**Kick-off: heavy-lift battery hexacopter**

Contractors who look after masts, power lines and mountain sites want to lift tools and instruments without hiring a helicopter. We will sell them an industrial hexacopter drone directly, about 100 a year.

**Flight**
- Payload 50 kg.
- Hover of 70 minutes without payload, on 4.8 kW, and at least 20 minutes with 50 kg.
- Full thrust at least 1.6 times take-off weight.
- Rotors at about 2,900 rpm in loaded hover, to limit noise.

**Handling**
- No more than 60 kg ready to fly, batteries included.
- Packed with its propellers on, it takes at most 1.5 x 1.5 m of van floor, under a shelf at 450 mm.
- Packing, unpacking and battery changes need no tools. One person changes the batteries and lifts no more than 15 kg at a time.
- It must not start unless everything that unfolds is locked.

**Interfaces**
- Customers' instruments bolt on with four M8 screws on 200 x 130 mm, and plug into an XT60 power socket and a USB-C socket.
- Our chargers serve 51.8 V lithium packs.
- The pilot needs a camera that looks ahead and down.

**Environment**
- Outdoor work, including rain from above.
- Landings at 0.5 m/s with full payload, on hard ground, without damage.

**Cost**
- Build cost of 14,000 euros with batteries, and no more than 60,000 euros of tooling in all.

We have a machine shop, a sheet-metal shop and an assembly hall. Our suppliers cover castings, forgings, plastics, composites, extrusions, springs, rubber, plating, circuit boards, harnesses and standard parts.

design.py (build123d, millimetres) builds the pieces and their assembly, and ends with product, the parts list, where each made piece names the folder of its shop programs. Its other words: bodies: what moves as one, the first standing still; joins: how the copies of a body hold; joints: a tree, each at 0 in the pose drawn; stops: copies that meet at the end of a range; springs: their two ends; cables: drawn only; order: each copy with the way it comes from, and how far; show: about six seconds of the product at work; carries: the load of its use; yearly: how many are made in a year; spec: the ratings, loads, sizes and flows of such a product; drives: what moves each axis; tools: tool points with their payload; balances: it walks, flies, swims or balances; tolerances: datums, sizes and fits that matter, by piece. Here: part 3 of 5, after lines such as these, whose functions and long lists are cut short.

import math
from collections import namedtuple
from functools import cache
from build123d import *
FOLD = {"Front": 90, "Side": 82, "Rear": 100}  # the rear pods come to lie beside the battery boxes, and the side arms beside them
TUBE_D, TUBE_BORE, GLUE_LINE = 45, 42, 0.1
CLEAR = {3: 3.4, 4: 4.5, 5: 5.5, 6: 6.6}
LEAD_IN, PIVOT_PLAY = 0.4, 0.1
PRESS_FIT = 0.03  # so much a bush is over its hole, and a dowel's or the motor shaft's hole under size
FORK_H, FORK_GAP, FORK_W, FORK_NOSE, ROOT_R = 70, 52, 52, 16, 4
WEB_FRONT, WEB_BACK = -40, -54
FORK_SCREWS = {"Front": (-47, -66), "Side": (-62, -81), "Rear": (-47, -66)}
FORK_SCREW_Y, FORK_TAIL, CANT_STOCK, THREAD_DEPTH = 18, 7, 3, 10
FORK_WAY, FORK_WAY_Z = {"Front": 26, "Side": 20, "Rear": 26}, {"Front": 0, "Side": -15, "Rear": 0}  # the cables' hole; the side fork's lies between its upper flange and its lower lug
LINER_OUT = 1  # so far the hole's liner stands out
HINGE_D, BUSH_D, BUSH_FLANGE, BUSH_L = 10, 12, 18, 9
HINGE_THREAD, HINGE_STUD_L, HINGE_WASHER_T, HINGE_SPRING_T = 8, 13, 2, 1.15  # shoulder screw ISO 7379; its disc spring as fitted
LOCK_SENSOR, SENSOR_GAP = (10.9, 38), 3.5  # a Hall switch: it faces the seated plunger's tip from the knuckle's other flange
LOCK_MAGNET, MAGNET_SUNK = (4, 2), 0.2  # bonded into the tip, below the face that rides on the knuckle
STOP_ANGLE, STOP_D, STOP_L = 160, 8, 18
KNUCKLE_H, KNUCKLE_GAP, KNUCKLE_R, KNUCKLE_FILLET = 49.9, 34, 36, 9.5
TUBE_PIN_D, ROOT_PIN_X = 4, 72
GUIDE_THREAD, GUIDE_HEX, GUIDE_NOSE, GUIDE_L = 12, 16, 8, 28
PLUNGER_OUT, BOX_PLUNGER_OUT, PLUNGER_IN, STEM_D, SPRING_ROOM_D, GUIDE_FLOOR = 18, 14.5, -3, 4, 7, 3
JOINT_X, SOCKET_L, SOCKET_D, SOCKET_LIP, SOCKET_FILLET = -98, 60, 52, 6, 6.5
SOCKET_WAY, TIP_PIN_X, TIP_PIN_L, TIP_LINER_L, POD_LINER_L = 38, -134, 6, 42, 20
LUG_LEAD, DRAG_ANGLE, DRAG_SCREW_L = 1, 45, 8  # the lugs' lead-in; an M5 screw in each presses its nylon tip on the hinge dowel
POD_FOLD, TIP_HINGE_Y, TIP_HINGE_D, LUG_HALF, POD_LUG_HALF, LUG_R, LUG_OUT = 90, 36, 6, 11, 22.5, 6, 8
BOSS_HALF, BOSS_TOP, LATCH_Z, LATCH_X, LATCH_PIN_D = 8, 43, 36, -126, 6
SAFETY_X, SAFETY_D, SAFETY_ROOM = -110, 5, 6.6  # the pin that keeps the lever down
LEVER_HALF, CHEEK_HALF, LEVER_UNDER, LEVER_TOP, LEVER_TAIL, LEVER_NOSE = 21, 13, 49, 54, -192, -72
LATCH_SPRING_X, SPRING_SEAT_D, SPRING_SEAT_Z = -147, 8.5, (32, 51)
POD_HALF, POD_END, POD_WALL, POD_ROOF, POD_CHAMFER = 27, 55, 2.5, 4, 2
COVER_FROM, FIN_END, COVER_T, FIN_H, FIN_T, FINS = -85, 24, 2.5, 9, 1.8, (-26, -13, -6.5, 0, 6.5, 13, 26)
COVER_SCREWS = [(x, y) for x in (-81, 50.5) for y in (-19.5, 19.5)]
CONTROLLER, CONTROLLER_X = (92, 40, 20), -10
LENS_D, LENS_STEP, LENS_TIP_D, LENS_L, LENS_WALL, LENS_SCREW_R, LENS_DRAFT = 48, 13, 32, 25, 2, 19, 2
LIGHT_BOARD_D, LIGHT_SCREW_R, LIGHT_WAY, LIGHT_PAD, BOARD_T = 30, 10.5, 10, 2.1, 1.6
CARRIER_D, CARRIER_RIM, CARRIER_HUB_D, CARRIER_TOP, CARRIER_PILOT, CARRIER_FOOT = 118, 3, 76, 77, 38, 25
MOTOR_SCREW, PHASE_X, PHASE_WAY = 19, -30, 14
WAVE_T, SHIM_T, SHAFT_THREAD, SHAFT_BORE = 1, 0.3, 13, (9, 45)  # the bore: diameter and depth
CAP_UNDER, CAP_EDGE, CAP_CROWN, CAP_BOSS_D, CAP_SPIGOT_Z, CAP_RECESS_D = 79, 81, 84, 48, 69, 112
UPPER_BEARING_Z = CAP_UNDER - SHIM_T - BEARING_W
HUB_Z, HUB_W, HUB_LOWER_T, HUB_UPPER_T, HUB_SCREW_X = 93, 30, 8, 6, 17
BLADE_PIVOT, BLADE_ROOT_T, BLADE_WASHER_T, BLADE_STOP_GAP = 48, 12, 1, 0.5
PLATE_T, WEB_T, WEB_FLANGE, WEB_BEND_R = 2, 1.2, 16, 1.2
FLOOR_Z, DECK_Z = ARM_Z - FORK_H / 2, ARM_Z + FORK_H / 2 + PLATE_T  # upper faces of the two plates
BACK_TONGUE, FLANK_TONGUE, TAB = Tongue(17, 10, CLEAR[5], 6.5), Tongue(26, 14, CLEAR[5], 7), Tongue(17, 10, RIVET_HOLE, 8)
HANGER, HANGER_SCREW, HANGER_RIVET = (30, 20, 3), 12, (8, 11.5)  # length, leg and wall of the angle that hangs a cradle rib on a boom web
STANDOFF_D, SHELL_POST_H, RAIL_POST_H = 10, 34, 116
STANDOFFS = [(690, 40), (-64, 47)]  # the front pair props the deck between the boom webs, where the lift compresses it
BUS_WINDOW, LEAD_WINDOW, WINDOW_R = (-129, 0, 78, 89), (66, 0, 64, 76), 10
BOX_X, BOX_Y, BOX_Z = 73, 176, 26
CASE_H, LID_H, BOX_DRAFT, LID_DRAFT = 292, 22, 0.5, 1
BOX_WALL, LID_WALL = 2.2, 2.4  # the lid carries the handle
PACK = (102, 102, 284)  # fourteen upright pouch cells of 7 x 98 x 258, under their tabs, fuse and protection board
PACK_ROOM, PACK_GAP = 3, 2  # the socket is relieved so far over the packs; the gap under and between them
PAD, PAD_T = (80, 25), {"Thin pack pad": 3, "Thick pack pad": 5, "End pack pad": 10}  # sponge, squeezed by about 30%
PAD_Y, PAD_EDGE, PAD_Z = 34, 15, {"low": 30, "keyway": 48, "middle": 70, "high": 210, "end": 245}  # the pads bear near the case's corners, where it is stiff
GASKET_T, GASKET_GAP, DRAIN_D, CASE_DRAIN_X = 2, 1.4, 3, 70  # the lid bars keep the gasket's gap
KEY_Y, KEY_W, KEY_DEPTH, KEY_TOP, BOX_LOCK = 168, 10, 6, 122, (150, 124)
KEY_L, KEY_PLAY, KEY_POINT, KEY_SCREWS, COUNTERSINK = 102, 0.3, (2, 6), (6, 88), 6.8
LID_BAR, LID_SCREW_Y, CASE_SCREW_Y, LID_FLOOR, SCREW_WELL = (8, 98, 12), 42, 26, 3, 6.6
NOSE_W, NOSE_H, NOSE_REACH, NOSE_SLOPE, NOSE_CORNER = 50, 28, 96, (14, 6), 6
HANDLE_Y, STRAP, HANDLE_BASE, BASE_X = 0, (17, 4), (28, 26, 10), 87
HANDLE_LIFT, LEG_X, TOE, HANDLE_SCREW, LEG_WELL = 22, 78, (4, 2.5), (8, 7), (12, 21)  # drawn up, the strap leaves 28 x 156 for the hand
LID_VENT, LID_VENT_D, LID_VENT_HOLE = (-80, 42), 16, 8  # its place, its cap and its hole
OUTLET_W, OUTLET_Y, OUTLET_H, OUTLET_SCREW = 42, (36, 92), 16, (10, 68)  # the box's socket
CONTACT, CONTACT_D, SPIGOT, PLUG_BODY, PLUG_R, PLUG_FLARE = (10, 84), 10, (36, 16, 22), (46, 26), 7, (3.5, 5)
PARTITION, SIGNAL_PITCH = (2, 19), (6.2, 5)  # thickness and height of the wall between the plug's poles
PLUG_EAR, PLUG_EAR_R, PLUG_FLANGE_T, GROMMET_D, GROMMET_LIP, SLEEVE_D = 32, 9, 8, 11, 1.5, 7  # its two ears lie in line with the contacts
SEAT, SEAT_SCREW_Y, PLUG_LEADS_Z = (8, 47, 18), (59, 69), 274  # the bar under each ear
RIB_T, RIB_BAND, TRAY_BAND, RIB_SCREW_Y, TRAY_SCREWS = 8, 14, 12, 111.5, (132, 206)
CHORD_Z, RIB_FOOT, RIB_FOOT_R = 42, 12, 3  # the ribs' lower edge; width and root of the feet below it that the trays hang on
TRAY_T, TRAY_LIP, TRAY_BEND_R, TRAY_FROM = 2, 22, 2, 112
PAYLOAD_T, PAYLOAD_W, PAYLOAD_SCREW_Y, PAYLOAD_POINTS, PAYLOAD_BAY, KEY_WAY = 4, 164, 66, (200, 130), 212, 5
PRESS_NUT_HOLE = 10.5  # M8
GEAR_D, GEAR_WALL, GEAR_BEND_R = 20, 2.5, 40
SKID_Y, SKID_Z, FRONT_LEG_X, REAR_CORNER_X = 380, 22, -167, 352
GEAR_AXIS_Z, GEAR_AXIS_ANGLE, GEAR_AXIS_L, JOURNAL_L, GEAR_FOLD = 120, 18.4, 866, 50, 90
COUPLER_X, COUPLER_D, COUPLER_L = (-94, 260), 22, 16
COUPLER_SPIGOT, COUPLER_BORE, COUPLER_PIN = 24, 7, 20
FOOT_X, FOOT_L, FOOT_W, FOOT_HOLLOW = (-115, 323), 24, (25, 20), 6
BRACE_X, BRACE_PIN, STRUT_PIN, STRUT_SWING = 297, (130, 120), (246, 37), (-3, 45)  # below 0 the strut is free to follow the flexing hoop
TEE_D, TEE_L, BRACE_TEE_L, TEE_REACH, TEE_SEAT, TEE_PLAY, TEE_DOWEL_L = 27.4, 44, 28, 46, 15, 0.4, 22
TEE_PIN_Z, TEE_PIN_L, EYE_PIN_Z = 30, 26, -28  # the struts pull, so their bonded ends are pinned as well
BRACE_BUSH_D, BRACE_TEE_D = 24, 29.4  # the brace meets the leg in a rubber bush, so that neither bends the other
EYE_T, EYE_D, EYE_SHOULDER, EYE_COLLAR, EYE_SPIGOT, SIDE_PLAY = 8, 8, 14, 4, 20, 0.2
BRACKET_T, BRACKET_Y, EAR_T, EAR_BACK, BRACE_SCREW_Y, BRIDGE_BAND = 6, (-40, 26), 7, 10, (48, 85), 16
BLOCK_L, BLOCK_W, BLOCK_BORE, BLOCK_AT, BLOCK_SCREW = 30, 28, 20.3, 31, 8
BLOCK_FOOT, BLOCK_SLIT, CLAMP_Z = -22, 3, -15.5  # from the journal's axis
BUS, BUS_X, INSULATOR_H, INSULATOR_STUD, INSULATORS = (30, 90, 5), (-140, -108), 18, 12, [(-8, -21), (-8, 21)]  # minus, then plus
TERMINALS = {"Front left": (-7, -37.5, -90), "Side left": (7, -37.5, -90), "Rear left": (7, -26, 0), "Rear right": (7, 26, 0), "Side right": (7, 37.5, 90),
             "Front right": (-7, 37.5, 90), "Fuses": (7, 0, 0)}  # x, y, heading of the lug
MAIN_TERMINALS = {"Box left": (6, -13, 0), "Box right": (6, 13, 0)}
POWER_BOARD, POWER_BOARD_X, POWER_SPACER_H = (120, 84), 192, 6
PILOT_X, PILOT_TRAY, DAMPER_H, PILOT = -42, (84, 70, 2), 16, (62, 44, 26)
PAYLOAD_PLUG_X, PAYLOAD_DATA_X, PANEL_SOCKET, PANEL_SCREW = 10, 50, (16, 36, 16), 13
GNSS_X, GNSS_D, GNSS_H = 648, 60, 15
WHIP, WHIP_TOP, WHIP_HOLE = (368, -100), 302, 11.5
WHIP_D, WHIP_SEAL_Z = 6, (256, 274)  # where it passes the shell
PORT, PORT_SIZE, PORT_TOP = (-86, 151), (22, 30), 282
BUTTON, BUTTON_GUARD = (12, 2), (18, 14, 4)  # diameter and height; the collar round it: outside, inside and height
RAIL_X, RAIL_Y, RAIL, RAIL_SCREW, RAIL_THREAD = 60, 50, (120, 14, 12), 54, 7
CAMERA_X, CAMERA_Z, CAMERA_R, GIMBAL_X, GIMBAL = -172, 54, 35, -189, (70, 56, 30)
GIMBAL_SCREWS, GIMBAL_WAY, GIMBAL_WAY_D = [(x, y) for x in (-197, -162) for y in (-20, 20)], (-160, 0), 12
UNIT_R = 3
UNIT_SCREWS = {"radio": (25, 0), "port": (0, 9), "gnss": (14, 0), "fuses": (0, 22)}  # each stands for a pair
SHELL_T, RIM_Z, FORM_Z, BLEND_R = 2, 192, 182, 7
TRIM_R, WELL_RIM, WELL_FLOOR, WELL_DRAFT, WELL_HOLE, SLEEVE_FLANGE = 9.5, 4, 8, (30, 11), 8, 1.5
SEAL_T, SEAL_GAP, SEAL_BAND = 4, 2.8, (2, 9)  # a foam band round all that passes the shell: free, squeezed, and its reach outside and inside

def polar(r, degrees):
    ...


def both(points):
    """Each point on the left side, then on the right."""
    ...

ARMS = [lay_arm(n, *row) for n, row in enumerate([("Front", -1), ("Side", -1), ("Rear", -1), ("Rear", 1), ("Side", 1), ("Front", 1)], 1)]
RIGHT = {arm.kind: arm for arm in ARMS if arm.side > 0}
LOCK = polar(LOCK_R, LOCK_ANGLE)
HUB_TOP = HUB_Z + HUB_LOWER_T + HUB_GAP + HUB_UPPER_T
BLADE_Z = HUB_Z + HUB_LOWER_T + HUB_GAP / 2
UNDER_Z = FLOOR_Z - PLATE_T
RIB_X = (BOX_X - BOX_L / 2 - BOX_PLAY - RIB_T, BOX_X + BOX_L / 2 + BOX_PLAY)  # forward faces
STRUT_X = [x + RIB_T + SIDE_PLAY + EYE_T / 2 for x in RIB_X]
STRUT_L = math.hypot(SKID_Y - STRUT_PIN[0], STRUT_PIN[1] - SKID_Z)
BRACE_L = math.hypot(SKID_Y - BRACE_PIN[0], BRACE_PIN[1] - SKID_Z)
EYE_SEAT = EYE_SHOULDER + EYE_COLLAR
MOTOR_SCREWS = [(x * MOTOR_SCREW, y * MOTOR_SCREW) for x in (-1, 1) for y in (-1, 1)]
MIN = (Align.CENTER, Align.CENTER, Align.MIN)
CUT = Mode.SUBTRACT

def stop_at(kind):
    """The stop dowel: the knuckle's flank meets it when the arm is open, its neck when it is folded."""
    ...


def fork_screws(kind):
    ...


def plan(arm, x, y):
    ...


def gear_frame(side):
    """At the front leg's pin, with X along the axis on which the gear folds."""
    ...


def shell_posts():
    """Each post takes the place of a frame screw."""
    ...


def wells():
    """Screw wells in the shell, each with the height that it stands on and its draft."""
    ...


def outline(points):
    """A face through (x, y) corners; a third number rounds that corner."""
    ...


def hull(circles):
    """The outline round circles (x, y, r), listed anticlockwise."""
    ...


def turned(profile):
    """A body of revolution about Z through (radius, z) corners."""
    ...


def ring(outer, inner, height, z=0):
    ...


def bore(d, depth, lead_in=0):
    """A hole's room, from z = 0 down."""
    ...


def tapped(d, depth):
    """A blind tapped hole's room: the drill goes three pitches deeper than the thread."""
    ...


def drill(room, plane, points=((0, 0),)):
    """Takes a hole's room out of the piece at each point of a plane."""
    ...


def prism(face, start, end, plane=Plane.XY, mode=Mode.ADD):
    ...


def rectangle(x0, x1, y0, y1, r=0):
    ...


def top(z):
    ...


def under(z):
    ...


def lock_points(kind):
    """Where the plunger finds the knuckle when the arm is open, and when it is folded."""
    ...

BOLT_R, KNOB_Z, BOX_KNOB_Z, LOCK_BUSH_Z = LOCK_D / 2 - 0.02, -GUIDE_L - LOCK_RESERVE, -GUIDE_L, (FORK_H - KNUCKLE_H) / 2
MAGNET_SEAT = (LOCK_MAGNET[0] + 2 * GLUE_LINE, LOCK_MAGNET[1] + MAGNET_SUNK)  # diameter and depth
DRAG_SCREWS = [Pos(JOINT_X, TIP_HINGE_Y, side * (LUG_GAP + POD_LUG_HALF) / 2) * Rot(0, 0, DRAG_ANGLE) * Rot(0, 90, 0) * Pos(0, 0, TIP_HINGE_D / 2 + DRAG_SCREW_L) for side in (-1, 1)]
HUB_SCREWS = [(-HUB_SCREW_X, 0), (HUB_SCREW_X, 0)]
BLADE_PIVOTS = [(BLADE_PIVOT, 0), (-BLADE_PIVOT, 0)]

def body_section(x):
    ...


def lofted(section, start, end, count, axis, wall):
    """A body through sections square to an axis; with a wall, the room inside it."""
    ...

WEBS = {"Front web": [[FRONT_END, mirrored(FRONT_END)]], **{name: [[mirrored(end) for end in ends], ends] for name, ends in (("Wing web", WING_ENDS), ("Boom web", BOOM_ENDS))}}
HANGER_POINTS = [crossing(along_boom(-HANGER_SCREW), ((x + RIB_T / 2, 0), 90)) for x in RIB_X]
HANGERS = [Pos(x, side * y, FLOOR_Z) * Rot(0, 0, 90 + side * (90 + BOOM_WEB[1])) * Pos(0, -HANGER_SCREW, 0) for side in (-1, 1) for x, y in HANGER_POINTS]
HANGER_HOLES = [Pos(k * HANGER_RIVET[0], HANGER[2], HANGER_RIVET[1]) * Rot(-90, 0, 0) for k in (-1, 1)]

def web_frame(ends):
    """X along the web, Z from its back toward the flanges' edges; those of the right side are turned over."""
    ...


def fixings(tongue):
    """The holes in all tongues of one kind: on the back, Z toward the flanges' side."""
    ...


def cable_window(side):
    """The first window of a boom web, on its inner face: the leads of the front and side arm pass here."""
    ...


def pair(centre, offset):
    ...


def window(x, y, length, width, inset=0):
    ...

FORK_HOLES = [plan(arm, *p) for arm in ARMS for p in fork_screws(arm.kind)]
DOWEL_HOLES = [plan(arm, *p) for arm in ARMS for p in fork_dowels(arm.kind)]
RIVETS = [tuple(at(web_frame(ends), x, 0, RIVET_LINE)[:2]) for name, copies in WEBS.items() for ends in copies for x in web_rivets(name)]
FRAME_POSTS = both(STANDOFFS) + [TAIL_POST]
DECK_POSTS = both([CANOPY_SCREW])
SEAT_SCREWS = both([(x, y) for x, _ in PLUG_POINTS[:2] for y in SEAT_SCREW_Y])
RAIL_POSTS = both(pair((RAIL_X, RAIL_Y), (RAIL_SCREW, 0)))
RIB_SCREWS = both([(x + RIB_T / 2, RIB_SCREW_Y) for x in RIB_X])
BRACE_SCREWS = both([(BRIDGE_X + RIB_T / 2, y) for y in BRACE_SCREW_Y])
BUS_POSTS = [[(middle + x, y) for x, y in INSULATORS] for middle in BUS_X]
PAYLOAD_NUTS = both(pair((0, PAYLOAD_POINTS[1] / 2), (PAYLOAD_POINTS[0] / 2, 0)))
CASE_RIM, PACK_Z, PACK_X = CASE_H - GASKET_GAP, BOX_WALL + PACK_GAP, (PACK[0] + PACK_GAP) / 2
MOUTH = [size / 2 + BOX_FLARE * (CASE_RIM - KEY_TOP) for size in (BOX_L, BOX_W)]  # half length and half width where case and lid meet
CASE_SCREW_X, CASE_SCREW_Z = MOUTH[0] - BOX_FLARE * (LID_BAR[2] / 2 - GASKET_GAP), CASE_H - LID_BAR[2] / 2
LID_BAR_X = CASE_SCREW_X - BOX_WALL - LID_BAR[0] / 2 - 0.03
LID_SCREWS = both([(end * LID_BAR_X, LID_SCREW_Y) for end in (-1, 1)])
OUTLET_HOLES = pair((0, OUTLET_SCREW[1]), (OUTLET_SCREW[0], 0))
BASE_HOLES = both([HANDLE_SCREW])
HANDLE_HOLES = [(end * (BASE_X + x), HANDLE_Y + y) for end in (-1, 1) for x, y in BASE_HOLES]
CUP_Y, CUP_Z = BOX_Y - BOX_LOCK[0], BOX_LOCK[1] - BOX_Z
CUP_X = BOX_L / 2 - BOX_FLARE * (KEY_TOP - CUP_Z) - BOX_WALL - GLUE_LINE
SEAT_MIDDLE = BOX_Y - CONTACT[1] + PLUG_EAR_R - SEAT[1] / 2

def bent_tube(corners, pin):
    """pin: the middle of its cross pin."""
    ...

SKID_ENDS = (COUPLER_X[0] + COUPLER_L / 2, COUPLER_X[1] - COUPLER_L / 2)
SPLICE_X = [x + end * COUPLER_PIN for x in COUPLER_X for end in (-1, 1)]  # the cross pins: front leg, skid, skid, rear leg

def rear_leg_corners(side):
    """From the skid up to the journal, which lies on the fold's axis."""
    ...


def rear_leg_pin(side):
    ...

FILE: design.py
@cache
def make_right_rear_leg():
    return bent_tube(rear_leg_corners(1), rear_leg_pin(1))


@cache
def make_left_rear_leg():
    with BuildPart() as part:
        add(mirror(make_right_rear_leg(), Plane.XZ, mode=Mode.PRIVATE))
    return part.part


@cache
def make_skid():
    with BuildPart() as part:
        add(Plane.YZ * ring(GEAR_D, GEAR_D - 2 * GEAR_WALL, SKID_ENDS[1] - SKID_ENDS[0], SKID_ENDS[0]))
        drill(bore(TUBE_PIN_D - PRESS_FIT, GEAR_D), top(GEAR_D / 2), [(x, 0) for x in STRUT_X])
        drill(bore(TUBE_PIN_D, GEAR_D), Plane.XZ.offset(GEAR_D / 2), [(x, 0) for x in SPLICE_X[1:3]])
    return part.part


STRUT_HOLES = [(TUBE_PIN_D - PRESS_FIT, TEE_PIN_Z), (TUBE_PIN_D, STRUT_L + EYE_PIN_Z)]


def strut_tube(length, holes=()):
    with BuildPart() as part:
        add(ring(GEAR_D, GEAR_D - 2 * GEAR_WALL, length - EYE_SEAT - TEE_SEAT, TEE_SEAT))
        for d, z in holes:
            drill(bore(d, GEAR_D), Plane.XZ.offset(GEAR_D / 2), [(0, z)])
    return part.part


@cache
def make_strut():
    return strut_tube(STRUT_L, STRUT_HOLES)


@cache
def make_brace():
    return strut_tube(BRACE_L)


COUPLER_END, COUPLER_R = COUPLER_L / 2 + COUPLER_SPIGOT, GEAR_D / 2 - GEAR_WALL - GLUE_LINE
COUPLER_HALF = [(COUPLER_R - LEAD_IN, COUPLER_END), (COUPLER_R, COUPLER_END - LEAD_IN), (COUPLER_R, COUPLER_L / 2), (COUPLER_D / 2 - 1, COUPLER_L / 2), (COUPLER_D / 2, COUPLER_L / 2 - 1)]


@cache
def make_skid_coupler():
    """Its spigots are bonded and pinned in skid and leg."""
    half = [(COUPLER_BORE / 2, COUPLER_END), *COUPLER_HALF]
    with BuildPart() as part:
        add(turned(half + [(r, -z) for r, z in reversed(half)]))
        drill(bore(TUBE_PIN_D - PRESS_FIT, GEAR_D), Plane.XZ.offset(GEAR_D / 2), pair((0, 0), (0, COUPLER_PIN)))
    return part.part

def tee(length, outer, inner):
    """X along the skid, Z along the stay; the branch flares toward the ends."""
    r, flare = TEE_D / 2, max(0, length / 2 - TEE_D / 2 - 2)
    with BuildPart(mode=Mode.PRIVATE) as part:
        for z, long, wide in ((0, r + flare, r - 0.5), (TEE_REACH / 2, r + 0.3 * flare, r - 0.4), (TEE_REACH, r - 0.2, r - 0.3)):
            with BuildSketch(top(z)):
                Ellipse(long, wide)
        loft()
        Cylinder(outer / 2, length, rotation=(0, 90, 0))
        drill(bore(inner + TEE_PLAY, length), Plane.YZ.offset(length / 2))
        drill(bore(GEAR_D + TEE_PLAY, TEE_REACH - TEE_SEAT), top(TEE_REACH))
    return part.part


@cache
def make_strut_tee():
    """A dowel under the skid runs in its slot."""
    down = -math.degrees(math.atan2(STRUT_PIN[1] - SKID_Z, SKID_Y - STRUT_PIN[0]))
    rays = [Vector(polar(TEE_D, down - swing)) for swing in (STRUT_SWING[0], sum(STRUT_SWING) / 2, STRUT_SWING[1])]
    first, last = (Vector(polar(TUBE_PIN_D / 2 + 0.1, angle)) for angle in (down - STRUT_SWING[0] + 90, down - STRUT_SWING[1] - 90))
    with BuildPart() as part:
        add(tee(TEE_L, TEE_D, GEAR_D))
        drill(bore(TUBE_PIN_D + SIDE_PLAY, TEE_D), Plane.XZ.offset(TEE_D / 2), [(0, TEE_PIN_Z)])
        prism(outline([(p.X, p.Y) for p in (first, rays[0] + first, rays[1], rays[2] + last, last)]), -TUBE_PIN_D / 2 - 0.3, TUBE_PIN_D / 2 + 0.3, Plane.YZ, CUT)
    return part.part


@cache
def make_brace_tee():
    with BuildPart() as part:
        add(tee(BRACE_TEE_L, BRACE_TEE_D, BRACE_BUSH_D))
    return part.part


EYE_R = GEAR_D / 2
EYE_PLUG = [(EYE_R - GEAR_WALL - GLUE_LINE, -EYE_SEAT), (EYE_R - GEAR_WALL - GLUE_LINE, LEAD_IN - EYE_SEAT - EYE_SPIGOT), (EYE_R - GEAR_WALL - GLUE_LINE - LEAD_IN, -EYE_SEAT - EYE_SPIGOT)]


@cache
def make_tube_eye():
    with BuildPart() as part:
        add(turned([(0, 0), (EYE_R, 0), (EYE_R, -EYE_SEAT), *EYE_PLUG, (0, -EYE_SEAT - EYE_SPIGOT)]))
        Sphere(EYE_R)
        for side in (-1, 1):
            prism(rectangle(*sorted((side * EYE_T / 2, side * GEAR_D)), -GEAR_D, GEAR_D), -EYE_SHOULDER, GEAR_D, mode=CUT)
        for side in (-1, 1):
            drill(bore(EYE_D, EYE_T, LEAD_IN), Plane((side * EYE_T / 2, 0, 0), z_dir=(side, 0, 0)))
        drill(bore(TUBE_PIN_D - PRESS_FIT, GEAR_D), Plane.XZ.offset(EYE_R), [(0, EYE_PIN_Z)])
    return part.part


BRACKET_TOP, EAR_R = UNDER_Z - GEAR_AXIS_Z, EYE_SHOULDER - 0.02


def bracket_points(points):
    """Points of the right front fork, seen from the right gear's pin."""
    return [tuple((gear_frame(1).inverse() * RIGHT["Front"].root * Pos(p)).position)[:2] for p in points]


@cache
def make_right_gear_bracket():
    """Shares the front fork's four lower screws. The eye's shoulder meets the ear's foot when the gear is down, and its flank when folded."""
    ahead, behind, start = WEB_FRONT - 0.5, min(FORK_SCREWS["Front"]) - FORK_TAIL, EYE_T / 2 + SIDE_PLAY
    with BuildPart() as part:
        prism(outline([(*p, 4) for p in bracket_points([(ahead, BRACKET_Y[1]), (behind, BRACKET_Y[1]), (behind, BRACKET_Y[0]), (ahead, BRACKET_Y[0])])]), BRACKET_TOP - BRACKET_T, BRACKET_TOP)
        prism(outline([(-EAR_BACK, BRACKET_TOP - BRACKET_T), (-EAR_BACK, -EAR_R, 2), (EAR_R, -EAR_R, EAR_R), (EAR_R, BRACKET_TOP - BRACKET_T)]), start, start + EAR_T, Plane.YZ)
        drill(bore(CLEAR[5], BRACKET_T), top(BRACKET_TOP), bracket_points(fork_screws("Front")))
        drill(bore(EYE_D, GEAR_D), Plane.YZ.offset(GEAR_D))
    return part.part


@cache
def make_left_gear_bracket():
    with BuildPart() as part:
        add(mirror(make_right_gear_bracket(), Plane.XZ, mode=Mode.PRIVATE))
    return part.part


@cache
def make_brace_bridge():
    """Drawn flat like the cradle ribs; it ties the two braces together."""
    inner, outer, foot = sum(BRACE_SCREW_Y) / 2, BRACE_SCREW_Y[1] + 16, UNDER_Z - BRIDGE_BAND
    with BuildPart() as part:
        with BuildSketch():
            add(rectangle(-inner, inner, foot, UNDER_Z))
            add(hull([(outer, UNDER_Z, 0), (inner, UNDER_Z, 0), (inner, foot, 0), (*BRACE_PIN, EYE_R + 1)]))
            mirror(about=Plane.YZ)
        extrude(amount=RIB_T)
        drill(bore(EYE_D, RIB_T), top(RIB_T), pair((0, BRACE_PIN[1]), (BRACE_PIN[0], 0)))
        drill(tapped(5, THREAD_DEPTH), Plane((0, UNDER_Z, RIB_T / 2), x_dir=(1, 0, 0), z_dir=(0, 1, 0)), [(side * x, 0) for x in BRACE_SCREW_Y for side in (-1, 1)])
    return part.part


@cache
def make_journal_block():
    """A slit bearing: a screw from +Y sets the friction that keeps the folded gear up."""
    r = BLOCK_W / 2
    with BuildPart() as part:
        prism(outline([(-r, BRACKET_TOP), (-r, BLOCK_FOOT, 2), (r, BLOCK_FOOT, 2), (r, BRACKET_TOP)]), -BLOCK_L / 2, BLOCK_L / 2, Plane.YZ)
        drill(bore(BLOCK_BORE, BLOCK_L), Plane.YZ.offset(BLOCK_L / 2))
        prism(rectangle(-BLOCK_L, BLOCK_L, -BLOCK_SLIT / 2, BLOCK_SLIT / 2), BLOCK_FOOT, 0, mode=CUT)
        drill(bore(CLEAR[4], r), Plane((0, r, CLAMP_Z), z_dir=(0, 1, 0)))
        drill(bore(4, r), Plane((0, -r, CLAMP_Z), z_dir=(0, -1, 0)))
        drill(bore(5, BRACKET_TOP), top(BRACKET_TOP), pair((0, 0), (BLOCK_SCREW, 0)))
    return part.part


# ---------------------------------------------------------------- bought parts


@cache
def screw(kind, d, length):
    """ISO 7380 button head, or ISO 4762 cap screw."""
    r = d / 2
    head, high, key = {"button": (0.95 * d if d < 6 else 5.25, 0.55 * d, d - 1 - (d > 3)*0.5 - (d > 4) * 0.5), "cap": (0.75 * d + 0.5, d, d - 1)}[kind]
    crown = [(head, high - 0.4), (head - 0.4, high)] if kind == "cap" else [(head, 0.15 * high), (0.86 * head, 0.5 * high), (0.62 * key, high)]
    with BuildPart() as part:
        add(turned([(0, -length), (0.76 * r, -length), (r, 0.12 * d - length), (r, 0), (head, 0), *crown, (0, high)]))
        with BuildSketch(top(high)):
            RegularPolygon(key / 2, 6, major_radius=False)
        extrude(amount=-0.55 * high, mode=CUT)
    return part.part


@cache
def sunk_screw(d, length):
    """ISO 10642; the top of its head lies on z = 0."""
    r, head = d / 2, 1.12 * d
    with BuildPart() as part:
        add(turned([(0, -length), (0.8 * r, -length), (r, 0.1 * d - length), (r, r - head), (head, 0), (0, 0)]))
        with BuildSketch():
            RegularPolygon(d / 3, 6, major_radius=False)
        extrude(amount=-0.4 * d, mode=CUT)
    return part.part


@cache
def shoulder_screw():
    """ISO 7379; its head bears on z = 0."""
    r, core, end = HINGE_D / 2 - 0.015, HINGE_THREAD / 2, -FORK_H - HINGE_STUD_L
    with BuildPart() as part:
        add(turned([(0, end), (core - 0.8, end), (core, end + 0.8), (core, -FORK_H), (r - LEAD_IN, -FORK_H), (r, LEAD_IN - FORK_H), (r, 0), (8, 0), (8, 6.4), (7.4, 7), (0, 7)]))
        with BuildSketch(top(7)):
            RegularPolygon(2.5, 6, major_radius=False)
        extrude(amount=-4, mode=CUT)
    return part.part


@cache
def rivet(d, grip):
    """As set: a head on z = 0, and one under the grip."""
    r, head, high = d / 2, 0.875 * d, 0.6 * d
    half = [(r, 0), (head, 0), (0.8 * head, 0.6 * high), (0.4 * head, 0.93 * high), (0, high)]
    return turned(half + [(x, -grip - z) for x, z in reversed(half)])


@cache
def dowel(d, length):
    return turned([(0, 0), (0.4 * d, 0), (d / 2, 0.1 * d), (d / 2, length - 0.1 * d), (0.4 * d, length), (0, length)])


@cache
def washer(outer, inner, thick):
    return ring(outer, inner, thick)


@cache
def e_clip(groove, outer, thick):
    with BuildPart() as part:
        add(ring(outer, groove, thick))
        prism(outline([(0, 0.42 * groove), (0, -0.42 * groove), (groove / 2, -0.42 * groove), (outer, -groove), (outer, groove), (groove / 2, 0.42 * groove)]), 0, thick, mode=CUT)
    return part.part


@cache
def hexagon(across, height, d, stud=0, deep=0):
    """A nut or spacer; with deep, tapped from below only, with a stud on top."""
    with BuildPart() as part:
        with BuildSketch():
            RegularPolygon(across / 2, 6, major_radius=False)
        extrude(amount=height)
        if stud:
            Cylinder(d / 2, height + stud, align=MIN)
        drill(bore(d, deep or height), under(0))
    return part.part


@cache
def lock_nut(d, across, body, height):
    """ISO 7040."""
    with BuildPart() as part:
        add(hexagon(across, body, d))
        add(turned([(d / 2, body), (0.47 * across, body), (0.47 * across, height - 0.7), (0.4 * across, height), (d / 2, height)]))
    return part.part


@cache
def press_nut():
    """M8; its body stands on z = 0, and its knurled shank is over its hole."""
    shank = PRESS_NUT_HOLE / 2 + PRESS_FIT
    return turned([(4, -1.4), (shank, -1.4), (shank, 0), (6.35, 0), (6.35, 5.5), (4, 5.5)])


@cache
def clinch_nut(lug):
    """Its body stands on z = 0."""
    r, (shank, body, high) = lug.screw / 2, lug.nut
    return turned([(r, -0.9), (shank / 2, -0.9), (shank / 2, 0), (body / 2, 0), (body / 2, high), (r, high)])


@cache
def drag_screw():
    """M5 with a nylon tip; its top lies on z = 0."""
    with BuildPart() as part:
        add(turned([(0, 0), (2.1, 0), (2.5, -0.4), (2.5, 1.4 - DRAG_SCREW_L), (1.75, 1 - DRAG_SCREW_L), (1.75, -DRAG_SCREW_L), (0, -DRAG_SCREW_L)]))
        with BuildSketch():
            RegularPolygon(1.25, 6, major_radius=False)
        extrude(amount=-2.5, mode=CUT)
    return part.part


@cache
def lock_sensor():
    """Its sensing face lies on z = 0; its lead plugs into its side."""
    r, length = LOCK_SENSOR[0] / 2, LOCK_SENSOR[1]
    return turned([(0, 0), (r - LEAD_IN, 0), (r, LEAD_IN), (r, length - LEAD_IN), (r - LEAD_IN, length), (0, length)])


@cache
def lock_magnet():
    """Neodymium N42SH, magnetised along its axis."""
    r, height = LOCK_MAGNET[0] / 2, LOCK_MAGNET[1]
    return turned([(0, 0), (r, 0, 0.2), (r, height, 0.2), (0, height)])


@cache
def lid_vent():
    """Its cap bears on z = 0."""
    r, shank = LID_VENT_D / 2, LID_VENT_HOLE / 2 - GLUE_LINE
    return turned([(0, 5), (r, 5, 3), (r, 0), (shank, 0), (shank, -3), (shank - LEAD_IN, -4), (0, -4)])


@cache
def pad(thick):
    with BuildPart() as part:
        Box(*PAD, thick, align=MIN)
    return part.part


@cache
def liner(way, length):
    """A sleeve with rounded mouths, for a hole of this diameter."""
    outer, inner = way / 2 - GLUE_LINE, way / 2 - 1.2
    return turned([(inner, 0, 0.8), (outer, 0), (outer, length), (inner, length, 0.8)])


@cache
def edge_strip():
    """Lines the window of the battery leads; z = 0 is the deck's upper face."""
    size = LEAD_WINDOW[2:]
    with BuildPart() as part:
        prism(window(0, 0, *size, GLUE_LINE), -PLATE_T - 1, 0)
        prism(window(0, 0, *size, -2), 0, 1)
        prism(window(0, 0, *size, 1), -PLATE_T - 1, 1, mode=CUT)
    return part.part


@cache
def rubber_foot():
    """A hollow saddle, about the tube's axis."""
    wide, sole = (w / 2 for w in FOOT_W)
    with BuildPart() as part:
        prism(outline([(-wide, 0), (-sole, -SKID_Z, 3), (sole, -SKID_Z, 3), (wide, 0)]), -FOOT_L / 2, FOOT_L / 2, Plane.YZ)
        drill(bore(GEAR_D + 0.05, FOOT_L), Plane.YZ.offset(FOOT_L / 2))
        drill(bore(FOOT_HOLLOW, FOOT_L), Plane.YZ.offset(FOOT_L / 2), [(0, -(SKID_Z + GEAR_D / 2) / 2)])
    return part.part


@cache
def bush(inner, outer, flange, length, thick=1):
    """The flange lies on z = 0, and a barrel of this length stands on it."""
    return turned([(inner / 2, 0), (flange / 2, 0), (flange / 2, thick), (outer / 2, thick), (outer / 2, thick + length), (inner / 2, thick + length)])


@cache
def tube_plug():
    """Its head bears on z = 0."""
    r, shank = GEAR_D / 2, GEAR_D / 2 - GEAR_WALL - GLUE_LINE
    return turned([(0, 2), (r, 2, 1.5), (r, 0), (shank, 0), (shank, -9), (shank - 1, -11), (0, -11)])


@cache
def unit(size, holes=(), r=UNIT_R):
    """A boxed unit on z = 0, with M3 holes in its base."""
    with BuildPart() as part:
        prism(rectangle(-size[0] / 2, size[0] / 2, -size[1] / 2, size[1] / 2, r), 0, size[2])
        chamfer(part.edges().group_by(Axis.Z)[-1], 1)
        if holes:
            drill(bore(3, 6), under(0), holes)
    return part.part


def tapped_base(holes, z=0, up=1):
    return [{"male": False, "d": 3, "pitch": 0.5, "from": [x, y, z], "to": [x, y, z + 6 * up]} for x, y in holes]


PORT_HOLES, PANEL_HOLES = tuple(pair((0, 0), UNIT_SCREWS["port"])), tuple(pair((0, 0), (0, PANEL_SCREW)))
RADIO_HOLES, GNSS_HOLES = tuple(pair((0, 0), UNIT_SCREWS["radio"])), tuple(pair((0, 0), UNIT_SCREWS["gnss"]))
GIMBAL_HOLES = [(x - GIMBAL_X, y) for x, y in GIMBAL_SCREWS]
FUSE_HOLES = tuple(pair((0, 0), UNIT_SCREWS["fuses"]))


@cache
def port(button):
    """The arming switch, or the service socket."""
    high = PORT_TOP - DECK_Z
    with BuildPart() as part:
        add(unit((*PORT_SIZE, high), PORT_HOLES))
        if button:
            add([Pos(0, 0, high + BUTTON[1]) * bore(*BUTTON), ring(*BUTTON_GUARD, high)])
        else:
            prism(rectangle(-1.6, 1.6, -4.4, 4.4, 1.5), high - 7, high, mode=CUT)  # USB-C
    return part.part


def foam_band(size, r, start, end):
    """Self-adhesive strip round a body of this plan, as thick as it is free."""
    x, y = size[0] / 2, size[1] / 2
    with BuildPart(mode=Mode.PRIVATE) as part:
        prism(rectangle(-x - SEAL_T, x + SEAL_T, -y - SEAL_T, y + SEAL_T, r + SEAL_T), start, end)
        prism(rectangle(-x, x, -y, y, r), start, end, mode=CUT)
    return part.part


def canopy_seal(x, y, size, r):
    """A band that follows the fuselage's section, about the middle of what it seals on the right side."""
    def section(s):
        return [Vector(s, p.Y - y, p.Z) for p in body_section(x)]

    outside, inside = (lofted(section, -size[0], size[0], 2, Vector(1, 0, 0), wall) for wall in (-SEAL_BAND[0], SEAL_BAND[1]))
    with BuildPart(mode=Mode.PRIVATE) as part:
        add(foam_band(size, r, PLUG_Z + PLUG_FLANGE_T / 2, 2 * RIM_Z))
        add(outside, mode=Mode.INTERSECT)
        add(inside, mode=CUT)
    return part.part


@cache
def plug_seal():
    """It stays under the lid's nose."""
    y = BOX_Y - CONTACT[1]
    with BuildPart() as part:
        add(canopy_seal(BOX_X, y, PLUG_BODY, PLUG_R))
        prism(rectangle(-NOSE_W, NOSE_W, BOX_Y - NOSE_REACH - y - 0.5, NOSE_W), PLUG_TOP, 2 * RIM_Z, mode=CUT)
    return part.part


@cache
def panel_socket(mouth):
    with BuildPart() as part:
        add(unit(PANEL_SOCKET, PANEL_HOLES))
        prism(rectangle(-mouth[0] / 2, mouth[0] / 2, -mouth[1] / 2, mouth[1] / 2, 1.5), 0, 8, mode=CUT)
    return part.part


@cache
def gnss_antenna():
    with BuildPart() as part:
        add(turned([(0, 0), (20, 0), (20, 3.5), (GNSS_D / 2, 3.5), (GNSS_D / 2, GNSS_H - 5, 5), (GNSS_D / 4, GNSS_H, 20), (0, GNSS_H)]))
        drill(bore(3, 6), under(0), GNSS_HOLES)
    return part.part


@cache
def whip():
    with BuildPart() as part:
        add(turned([(0, 0), (4.5, 0), (4.5, 24), *((WHIP_D / 2, z - DECK_Z) for z in WHIP_SEAL_Z), (2.2, WHIP_TOP - DECK_Z, 1.5), (0, WHIP_TOP - DECK_Z)]))
        drill(bore(3, 6), under(0))
    return part.part


@cache
def damper():
    with BuildPart() as part:
        add(turned([(0, 0), (5, 0), (5, 5), (3, 6), (3, DAMPER_H - 6), (5, DAMPER_H - 5), (5, DAMPER_H), (0, DAMPER_H)]))
        drill(bore(3, 4.6), under(0))
        drill(bore(3, 4.6), top(DAMPER_H))
    return part.part


@cache
def cable_lug(lug):
    r, neck = lug.barrel / 2, lug.palm / 2 + 4
    with BuildPart() as part:
        prism(hull([(0, 0, lug.palm / 2), (neck + 3, 0, r)]), 0, lug.thick)
        add(Pos(0, 0, r + 0.1) * (Plane.YZ * turned([(0, neck), (r, neck), (r, lug.end), (0, lug.end)])))
        drill(bore(lug.screw + 0.3, lug.thick), top(lug.thick))
    return part.part


@cache
def lock_pin(d, length):
    """Its head bears on z = 0; the two balls that hold it are not drawn"""
    r = d / 2 - 0.03
    return turned([(0, 2 * d), (0.375 * d, 2 * d), (0.375 * d, 1.5 * d), (d, 1.5 * d, d / 4), (d, 0.75 * d), (0.75 * d, d / 2), (0.75 * d, 0), (r, 0), (r, 1 - length), (r - 1, -length), (0, -length)])


@cache
def handle():
    """A strap that is drawn up by its two legs, until their toes meet the bases; z = 0 is the lid's top."""
    (wide, thick), high, foot = STRAP, HANDLE_BASE[2], LID_WALL + 0.5 - LID_H
    outer = LEG_X + thick
    half = [(outer, high, thick), (outer, foot + TOE[1]), (outer + TOE[0], foot + TOE[1]), (outer + TOE[0], foot), (LEG_X, foot), (LEG_X, high - thick)]
    with BuildPart() as part:
        prism(outline(half + [(-p[0], *p[1:]) for p in reversed(half)]), -wide / 2, wide / 2, Plane.XZ)
    return part.part


@cache
def handle_base():
    """The spring in it, which draws the strap down, is not drawn"""
    (long, wide, high), y, inner = HANDLE_BASE, STRAP[0] / 2 + SIDE_PLAY, LEG_X - BASE_X - SIDE_PLAY
    outer = inner + STRAP[1] + 2 * SIDE_PLAY
    with BuildPart() as part:
        prism(rectangle(-long / 2, long / 2, -wide / 2, wide / 2, 3), 0, high)
        chamfer(part.edges().group_by(Axis.Z)[-1], 1)
        prism(rectangle(inner, outer, -y, y), 0, high, mode=CUT)
        prism(rectangle(-long / 2, inner, -y, y), high - STRAP[1], high, mode=CUT)
        prism(rectangle(outer, outer + TOE[0], -y, y), 0, LID_WALL + 0.5 - LID_H + TOE[1] + HANDLE_LIFT, mode=CUT)
        drill(bore(4, 8), under(0), BASE_HOLES)
    return part.part


POWER_CONTACTS, SIGNAL_CONTACTS = pair((0, CONTACT[1]), (CONTACT[0], 0)), [(i * SIGNAL_PITCH[0] / 2, CONTACT[1] + k * SIGNAL_PITCH[1]) for i in (-1, 1) for k in (-1, 0, 1)]


def spigot_section(more, z):
    x, y = SPIGOT[0] / 2 + more, SPIGOT[1] / 2 + more
    return top(z) * rectangle(-x, x, CONTACT[1] - y, CONTACT[1] + y, 4 + more)


@cache
def box_socket():
    """The live half: its contacts lie deep in a spigot, where no finger reaches them."""
    with BuildPart() as part:
        prism(rectangle(-OUTLET_W / 2, OUTLET_W / 2, *OUTLET_Y, 2), 0, OUTLET_H)
        prism(rectangle(-OUTLET_W, OUTLET_W, 0, MOUTH[1] - BOX_WALL), 0, PACK_ROOM, mode=CUT)
        extrude(spigot_section(0, 0), -SPIGOT[2])
        chamfer(part.edges().group_by(Axis.Z)[0], 1)
        prism(rectangle(-PARTITION[0] / 2 - SIDE_PLAY, PARTITION[0] / 2 + SIDE_PLAY, *OUTLET_Y), -SPIGOT[2], PARTITION[1] - SPIGOT[2], mode=CUT)
        drill(bore(CONTACT_D + 0.1, SPIGOT[2], 0.6), under(-SPIGOT[2]), [(x, -y) for x, y in POWER_CONTACTS])
        drill(bore(1.8, 12), under(-SPIGOT[2]), [(x, -y) for x, y in SIGNAL_CONTACTS])
        drill(bore(3, 6), top(OUTLET_H), OUTLET_HOLES)
    return part.part


PLUG_Z, PLUG_TOP = DECK_Z + SEAT[2], BOX_Z + CASE_H - 0.5


@cache
def box_plug():
    """Dead unless both boxes are in; in the box's own X and Y. A flared, drained cup leads the spigot onto the pins, and the short signal pins make last.
    Its ears rest on their seats, and slide on them as far as the grommets give."""
    (x, y), (flare, deep), middle, ear = (size / 2 for size in PLUG_BODY), PLUG_FLARE, CONTACT[1], PLUG_EAR + PLUG_EAR_R
    high, r = PLUG_TOP - PLUG_Z, CONTACT_D / 2
    floor = high - SPIGOT[2]
    with BuildPart() as part:
        prism(rectangle(-x, x, middle - y, middle + y, PLUG_R), 0, high)
        prism(rectangle(-ear, ear, middle - PLUG_EAR_R, middle + PLUG_EAR_R, 4), 0, PLUG_FLANGE_T)
        extrude(spigot_section(0.2, floor), SPIGOT[2], mode=CUT)
        loft([spigot_section(0.2, high - deep), spigot_section(flare, high)], mode=CUT)
        drill(bore(DRAIN_D, y - r - 1), Plane.XZ.offset(y - middle), pair((0, floor + DRAIN_D / 2 - 0.5), (CONTACT[0], 0)))
        prism(rectangle(-PARTITION[0] / 2, PARTITION[0] / 2, middle - y, middle + y), floor, floor + PARTITION[1] - 1)
        add([Pos(*p, floor) * turned([(0, 0), (r, 0), (r, 13.5), (r - 1.5, 15), (0, 15)]) for p in POWER_CONTACTS])
        add([Pos(*p, floor + 7) * bore(1.5, 7) for p in SIGNAL_CONTACTS])
        drill(bore(GROMMET_D, PLUG_FLANGE_T), top(PLUG_FLANGE_T), pair((0, middle), (PLUG_EAR, 0)))
    return part.part


PAN_Z, CAMERA_HALF = UNDER_Z - GIMBAL[2], 24


@cache
def gimbal_base():
    with BuildPart() as part:
        prism(rectangle(-GIMBAL[0] / 2, GIMBAL[0] / 2, -GIMBAL[1] / 2, GIMBAL[1] / 2, 8), -GIMBAL[2], 0)
        drill(bore(3, 6), Plane.XY, GIMBAL_HOLES)
        drill(bore(20.1, 10), under(-GIMBAL[2]), [(CAMERA_X - GIMBAL_X, 0)])
    return part.part


@cache
def gimbal_yoke():
    """About the camera's middle."""
    high = PAN_Z - CAMERA_Z
    with BuildPart() as part:
        add(turned([(0, CAMERA_R + 5), (CAMERA_R - 2, CAMERA_R + 5), (CAMERA_R - 2, high - 8), (CAMERA_R - 10, high - 0.3), (10, high - 0.3), (10, high + 10), (0, high + 10)]))
        for side in (-1, 1):
            prism(hull([(0, 0, 20), (12, CAMERA_R + 8, 0), (-12, CAMERA_R + 8, 0)]), *sorted((side * (CAMERA_HALF + 0.3), side * (CAMERA_HALF + 8))), Plane.XZ)
        drill(bore(12.1, 2 * CAMERA_HALF + 10), Plane.XZ.offset(CAMERA_HALF + 5))
    return part.part


@cache
def camera():
    with BuildPart() as part:
        Sphere(CAMERA_R)
        Box(3 * CAMERA_R, 2 * CAMERA_HALF, 3 * CAMERA_R, mode=Mode.INTERSECT)
        Cylinder(6, 2 * CAMERA_HALF + 9.8, rotation=(90, 0, 0))
        drill(bore(28, 7), Plane((-CAMERA_R, 0, 0), z_dir=(-1, 0, 0)))
    return part.part


# ---------------------------------------------------------------- where each copy stands

FLIP, ALONG_X, ALONG_Y = Rot(180, 0, 0), Rot(0, 90, 0), Rot(-90, 0, 0)  # turn a piece's Z down, to +X, to +Y
SIDES = (-1, 1)
BUS_Z = (FLOOR_Z + 2 * INSULATOR_H, FLOOR_Z + INSULATOR_H)  # minus ahead and high, plus behind and low
COVER_Z = BUS_Z[0] + BUS[2] + INSULATOR_H
POWER_Z, PILOT_Z = DECK_Z + POWER_SPACER_H, DECK_Z + DAMPER_H + PILOT_TRAY[2]
CONTROLLER_TOP = CONTROLLER[2] - POD_HALF


def rotor_frame(arm):
    return arm.pod * Rot(0, 0, 90)


def blade_frames(arm):
    return [rotor_frame(arm) * Rot(0, 0, turn) * Pos(BLADE_PIVOT, 0, BLADE_Z) for turn in (0, 180)]


def arm_lock(arm):
    return arm.hinge * Pos(LOCK[0], arm.turn * LOCK[1], -FORK_H / 2)


def box_lock(side):
    return Pos(RIB_X[1] + RIB_T, side * BOX_LOCK[0], BOX_LOCK[1]) * Rot(0, -90, 0)


def box_frame(side):
    return Pos(BOX_X, side * BOX_Y, BOX_Z) * Rot(0, 0, 90 + 90 * side)


def in_lock_hole(arm, z):
    x, y = lock_points(arm.kind)[0]
    return arm.hinge * Pos(x, arm.turn * y, z)


def pack_pads(end):
    """Where the pads stick on the pack at this end of a box, with Z away from it: floor, flanks, keyway and neighbour; flanks and lid; end wall."""
    (long, wide, high), upright = PACK, Rot(0, 0, 90)
    flanks, outward, inward = [(side * wide / 2, Rot(-90 * side, 0, 0)) for side in SIDES], Rot(0, 90 * end, 0), Rot(0, -90 * end, 0)
    pads = {"Thin pack pad": [*(Pos(0, side * PAD_Y, 0) * FLIP for side in SIDES), *(Pos(0, y, PAD_Z["low"]) * turn for y, turn in flanks),
                              Pos(end * long / 2, BOX_Y - KEY_Y - PACK_GAP, PAD_Z["keyway"]) * outward, Pos(-end * long / 2, 0, high / 2 + end * PAD_Z["middle"]) * inward],
            "Thick pack pad": [*(Pos(end * (long / 2 - PAD_EDGE - 1), y, PAD_Z["high"]) * turn * upright for y, turn in flanks), Pos(end * (long - PAD[0] - 2) / 2, HANDLE_Y, high)],
            "End pack pad": [Pos(end * long / 2, 0, PAD_Z["end"]) * outward * upright]}
    return {name: [Pos(end * PACK_X, 0, PACK_Z) * place for place in places] for name, places in pads.items()}


def stay_frames(side):
    """Two struts and the brace: on the skid, Z toward the pin, X the axis that they swing up about."""
    return [Location(Plane((x, side * SKID_Y, SKID_Z), x_dir=(-side, 0, 0), z_dir=(0, side * (y - SKID_Y), z - SKID_Z)))
            for x, (y, z) in zip([*STRUT_X, BRACE_X], [STRUT_PIN, STRUT_PIN, BRACE_PIN])]


def stay_pins(side):
    """The front pin draws forward, the others backward."""
    (y, z), (v, w) = STRUT_PIN, BRACE_PIN
    return [Pos(RIB_X[0], side * y, z) * Rot(0, -90, 0), Pos(STRUT_X[1] + EYE_T / 2, side * y, z) * ALONG_X, Pos(BRACE_X + EYE_T / 2, side * v, w) * ALONG_X]


def lug_frame(name, plus):
    x, y, turn = {**TERMINALS, **MAIN_TERMINALS}[name]
    return Pos(BUS_X[plus] + x, y, BUS_Z[plus] + BUS[2]) * Rot(0, 0, turn)


def on_pods(*places):
    return [arm.pod * place for arm in ARMS for place in places]


def on_rotors(*places):
    return [rotor_frame(arm) * place for arm in ARMS for place in places]


def on_sides(x, y, z=0):
    """For a piece that is drawn on the right side, and turned round for the left."""
    return [Pos(x, side * y, z) * Rot(0, 0, 90 - 90 * side) for side in SIDES]


def from_above(points, z):
    return [Pos(x, y, z) for x, y in points]


def from_below(points, z):
    return [Pos(x, y, z) * FLIP for x, y in points]


def without(points, taken):
    return [p for p in points if all(math.dist(p, q) > 1 for q in taken)]


ARM_LOCKS, BOX_LOCKS = [arm_lock(arm) for arm in ARMS], [box_lock(side) for side in SIDES]
LOCKS = ARM_LOCKS + BOX_LOCKS
KEYS = [Location(Plane((x, side * KEY_Y, CHORD_Z), x_dir=(0, end, 0), z_dir=(end, 0, 0))) for x, end in ((RIB_X[0] + RIB_T, 1), (RIB_X[1], -1)) for side in SIDES]
FRONT_FORK_HOLES = [plan(arm, *p) for arm in ARMS if arm.kind == "Front" for p in fork_screws("Front")]
LUGS, MAIN_LUGS = ([lug_frame(name, plus) for plus in (0, 1) for name in names] for names in (TERMINALS, MAIN_TERMINALS))
BLOCKS = [gear_frame(side) * Pos(GEAR_AXIS_L + BLOCK_AT, 0, 0) * Rot(0, 0, 90 - 90 * side) for side in SIDES]
LID = Pos(0, 0, CASE_H)
LINED = {"Fork liner": [arm for arm in ARMS if arm.kind != "Side"], "Side fork liner": [arm for arm in ARMS if arm.kind == "Side"]}
PLACES = {
    "Lower plate": [Pos(0, 0, UNDER_Z)],
    "Upper plate": [Pos(0, 0, DECK_Z - PLATE_T)],
    **{name: [web_frame(ends) for ends in copies] for name, copies in WEBS.items()},
    "Web cable bush": [cable_window(side) * Pos(0, 0, -1) for side in SIDES],
    "Back tongue screw with thread lock": [hole * FLIP for hole in fixings(BACK_TONGUE)],
    "Flank tongue screw with thread lock": [hole * Pos(0, 0, WEB_T) for hole in fixings(FLANK_TONGUE)],
    "Tab rivet": [hole * Pos(0, 0, WEB_T) for hole in fixings(TAB)],
    "Rib hanger": HANGERS,
    "Hanger rivet": [hanger * hole for hanger in HANGERS for hole in HANGER_HOLES],
    "Hanger screw with thread lock": from_above(both(HANGER_POINTS), FLOOR_Z + HANGER[2]),
    "Lower rivet": from_below(RIVETS, UNDER_Z),
    "Upper rivet": from_above(RIVETS, DECK_Z),
    "Lower fork dowel": from_above(DOWEL_HOLES, UNDER_Z),
    "Upper fork dowel": from_below(DOWEL_HOLES, DECK_Z),
    "Window edge strip": [Pos(*LEAD_WINDOW[:2], DECK_Z)],
    "Standoff": from_above(FRAME_POSTS, FLOOR_Z),
    "Deck standoff": from_above(DECK_POSTS, DECK_Z),
    "Rail post": from_above(RAIL_POSTS, DECK_Z),
    "Shell post": from_above(shell_posts(), DECK_Z),
    "Lower plate screw with thread lock": from_below(without(FORK_HOLES, FRONT_FORK_HOLES) + FRAME_POSTS + sum(BUS_POSTS, []), UNDER_Z),
    "Upper plate screw with thread lock": from_above(without(FORK_HOLES + both(STANDOFFS), shell_posts()), DECK_Z),

    "Deck post screw with thread lock": from_below(DECK_POSTS + RAIL_POSTS + SEAT_SCREWS, DECK_Z - PLATE_T),
    "Shell": [Pos()],
    "Shell sleeve": [Pos(x, y, z + SHELL_T + SLEEVE_FLANGE) * FLIP for x, y, z, _ in wells()],
    "Shell screw": [Pos(x, y, z + SHELL_T + SLEEVE_FLANGE) for x, y, z, _ in wells()],
    "Top rail": from_above(both([(RAIL_X, RAIL_Y)]), DECK_Z + RAIL_POST_H),
    "Rail seal": on_sides(RAIL_X, RAIL_Y),
    "Rail screw": from_above(RAIL_POSTS, DECK_Z + RAIL_POST_H + RAIL[2]),
    **{f"{kind} fork": [arm.hinge for arm in ARMS if arm.kind == kind] for kind in FOLD},
    **{f"{kind} arm tube": [arm.root for arm in ARMS if arm.kind == kind] for kind in FOLD},
    "Hinge bush": [arm.hinge * turn * Pos(0, 0, FORK_GAP / 2 - 1) for arm in ARMS for turn in (Pos(), FLIP)],
    "Stop dowel": [arm.hinge * Pos(stop_at(arm.kind)[0], arm.turn * stop_at(arm.kind)[1], FORK_H / 2 - STOP_L) for arm in ARMS],
    **{name: [arm.hinge * Pos(WEB_BACK - LINER_OUT, 0, FORK_WAY_Z[arm.kind]) * ALONG_X for arm in arms] for name, arms in LINED.items()},
    **{f"{kind} knuckle": [arm.hinge * (Pos() if arm.turn > 0 else FLIP) for arm in ARMS if arm.kind == kind] for kind in FOLD},
    "Hinge pin": [arm.hinge * Pos(0, 0, FORK_H / 2) for arm in ARMS],
    "Hinge washer": [arm.hinge * Pos(0, 0, -FORK_H / 2) * FLIP for arm in ARMS],
    "Hinge disc spring": [arm.hinge * Pos(0, 0, -FORK_H / 2 - HINGE_WASHER_T) * FLIP for arm in ARMS],
    "Hinge nut": [arm.hinge * Pos(0, 0, -FORK_H / 2 - HINGE_WASHER_T - HINGE_SPRING_T) * FLIP for arm in ARMS],
    "Lock bush": [in_lock_hole(arm, -KNUCKLE_H / 2) for arm in ARMS],
    "Lock sensor": [in_lock_hole(arm, PLUNGER_OUT + SENSOR_GAP - FORK_H / 2) for arm in ARMS],
    "Root dowel": [arm.hinge * Pos(ROOT_PIN_X, 0, -TUBE_D / 2) for arm in ARMS],
    "Plunger guide": LOCKS,
    "Plunger": ARM_LOCKS,
    "Lock magnet": [lock * Pos(0, 0, PLUNGER_OUT - MAGNET_SEAT[1]) for lock in ARM_LOCKS],
    "Box plunger": BOX_LOCKS,
    "Plunger spring": [lock * Pos(0, 0, GUIDE_FLOOR - GUIDE_L) for lock in LOCKS],
    "Plunger knob": [lock * Pos(0, 0, z) for locks, z in ((ARM_LOCKS, KNOB_Z), (BOX_LOCKS, BOX_KNOB_Z)) for lock in locks],
    "Tip socket": on_pods(Pos()),
    "Tip dowel": on_pods(Pos(TIP_PIN_X, -SOCKET_D / 2, 0) * ALONG_Y, Pos(TIP_PIN_X, SOCKET_D / 2 - TIP_PIN_L, 0) * ALONG_Y),
    "Tip liner": on_pods(Pos(JOINT_X - LEAD_IN - TIP_LINER_L, 0, 0) * ALONG_X),
    "Pod liner": on_pods(Pos(JOINT_X + LEAD_IN, 0, 0) * ALONG_X),
    "Drag screw": on_pods(*DRAG_SCREWS),
    "Safety pin": on_pods(Pos(SAFETY_X, -CHEEK_HALF, LATCH_Z) * ALONG_Y * FLIP),
    "Pod hinge dowel": on_pods(Pos(JOINT_X, TIP_HINGE_Y, -POD_LUG_HALF)),
    "Latch lever": on_pods(Pos()),
    "Latch dowel": on_pods(Pos(LATCH_X, -CHEEK_HALF, LATCH_Z) * ALONG_Y),
    "Latch spring": on_pods(Pos(LATCH_SPRING_X, 0, SPRING_SEAT_Z[0])),
    "Pod housing": on_pods(Pos()),
    "Finned cover": on_pods(Pos(0, 0, -POD_HALF)),
    "Cover screw with thread lock": on_pods(*from_below(COVER_SCREWS, -POD_HALF - COVER_T)),
    "Speed controller": on_pods(Pos(CONTROLLER_X, 0, -POD_HALF)),
    "Light board": on_pods(Location(Plane.YZ.offset(POD_END))),
    "Light screw": on_pods(*[Pos(POD_END + BOARD_T, 0, k * LIGHT_SCREW_R) * ALONG_X for k in SIDES]),
    "Lens": on_pods(Location(Plane.YZ.offset(POD_END))),
    "Lens screw": on_pods(*[Pos(POD_END + LENS_STEP, k * LENS_SCREW_R, 0) * ALONG_X for k in SIDES]),
    "Stator carrier": on_pods(Pos()),
    "Motor screw with thread lock": on_pods(*from_below(MOTOR_SCREWS, POD_HALF - POD_ROOF)),
    "Phase cable bush": on_pods(Pos(PHASE_X, 0, POD_HALF - POD_ROOF - 1)),
    "Stator": on_pods(Pos()),
    "Bearing outer ring": on_pods(Pos(0, 0, CARRIER_FOOT), Pos(0, 0, UPPER_BEARING_Z)),
    "Bearing inner ring": on_pods(Pos(0, 0, CARRIER_FOOT), Pos(0, 0, UPPER_BEARING_Z)),
    "Wave spring": on_pods(Pos(0, 0, UPPER_BEARING_Z - WAVE_T)),
    "Shim": on_pods(Pos(0, 0, CAP_UNDER - SHIM_T)),
    "Motor shaft": on_rotors(Pos()),
    "Bell cap": on_rotors(Pos()),
    "Magnet ring": on_rotors(Pos()),
    "Thrust washer": on_rotors(Pos(0, 0, CARRIER_FOOT - 1.6)),
    "Thrust screw with thread lock": on_rotors(Pos(0, 0, CARRIER_FOOT - 1.6) * FLIP),
    "Lower hub": on_rotors(Pos(0, 0, HUB_Z)),
    "Upper hub": on_rotors(Pos(0, 0, HUB_TOP - HUB_UPPER_T)),
    "Hub screw with thread lock": on_rotors(*from_above(HUB_SCREWS, HUB_TOP)),
    "Blade bolt": on_rotors(*from_above(BLADE_PIVOTS, HUB_TOP)),
    "Blade nut": on_rotors(*from_below(BLADE_PIVOTS, HUB_Z)),
    "Lower blade washer": on_rotors(*from_above(BLADE_PIVOTS, HUB_Z + HUB_LOWER_T)),
    "Upper blade washer": on_rotors(*from_above(BLADE_PIVOTS, BLADE_Z + BLADE_ROOT_T / 2)),
    "Clockwise blade": [frame for arm in ARMS if arm.spin < 0 for frame in blade_frames(arm)],
    "Anticlockwise blade": [frame for arm in ARMS if arm.spin > 0 for frame in blade_frames(arm)],
    "Cradle rib": [Location(Plane.YZ.offset(x)) for x in RIB_X],
    "Rib screw with thread lock": from_above(RIB_SCREWS + BRACE_SCREWS, FLOOR_Z),
    "Box key": KEYS,
    "Key screw with thread lock": [key * Pos(0, y, KEY_DEPTH - 0.04) for key in KEYS for y in KEY_SCREWS],
    "Battery tray": [Pos(BOX_X, 0, BOX_Z - TRAY_T) * Rot(0, 0, 90 - 90 * side) for side in SIDES],
    "Tray screw with thread lock": from_below(both([(x + RIB_T / 2, y) for x in RIB_X for y in TRAY_SCREWS]), BOX_Z - TRAY_T),
    "Payload board": [Pos(BOX_X, 0, UNDER_Z - RIB_BAND - PAYLOAD_T)],
    "Payload nut": from_above([(BOX_X + x, y) for x, y in PAYLOAD_NUTS], UNDER_Z - RIB_BAND),
    "Payload screw with thread lock": from_below(both([(x + RIB_T / 2, PAYLOAD_SCREW_Y) for x in RIB_X]), UNDER_Z - RIB_BAND - PAYLOAD_T),
    "Battery case": [box_frame(side) for side in SIDES],
    "Battery pack": [box_frame(side) * Pos(end * PACK_X, 0, PACK_Z) for side in SIDES for end in SIDES],
    **{name: [box_frame(side) * place for side in SIDES for end in SIDES for place in pack_pads(end)[name]] for name in PAD_T},
    "Lock cup": [box_frame(side) * Pos(end * CUP_X, CUP_Y, CUP_Z) * Rot(0, 90 * end, 0) for side in SIDES for end in SIDES],
    "Lid gasket": [box_frame(side) * Pos(0, 0, CASE_RIM) for side in SIDES],
    "Battery lid": [box_frame(side) * LID for side in SIDES],
    "Lid vent": [box_frame(side) * Pos(*LID_VENT, CASE_H + LID_H) for side in SIDES],
    "Lid screw": [box_frame(side) * place for side in SIDES for place in from_above(LID_SCREWS, CASE_H + LID_FLOOR)],
    "Lid bar": [box_frame(side) * Pos(end * LID_BAR_X, 0, CASE_SCREW_Z) for side in SIDES for end in SIDES],
    "Case screw": [box_frame(side) * Pos(end * CASE_SCREW_X, y, CASE_SCREW_Z) * Rot(0, 90 * end, 0) for side in SIDES for end in SIDES for y in (-CASE_SCREW_Y, CASE_SCREW_Y)],
    "Handle": [box_frame(side) * Pos(0, HANDLE_Y, CASE_H + LID_H) for side in SIDES],
    "Handle base": [box_frame(side) * Pos(end * BASE_X, HANDLE_Y, CASE_H + LID_H) * Rot(0, 0, 90 - 90 * end) for side in SIDES for end in SIDES],
    "Handle screw": [box_frame(side) * place for side in SIDES for place in from_below(HANDLE_HOLES, CASE_H + LID_H - LID_WALL)],
    "Battery socket": [box_frame(side) * LID for side in SIDES],
    "Socket screw": [box_frame(side) * place for side in SIDES for place in from_above(OUTLET_HOLES, CASE_H + OUTLET_H + LID_FLOOR)],
    "Battery plug": [box_frame(side) * Pos(0, 0, PLUG_Z - BOX_Z) for side in SIDES],
    "Plug seal": on_sides(BOX_X, BOX_Y - CONTACT[1]),
    "Plug seat": [place for end in SIDES for place in on_sides(BOX_X + end * PLUG_EAR, SEAT_MIDDLE, DECK_Z)],
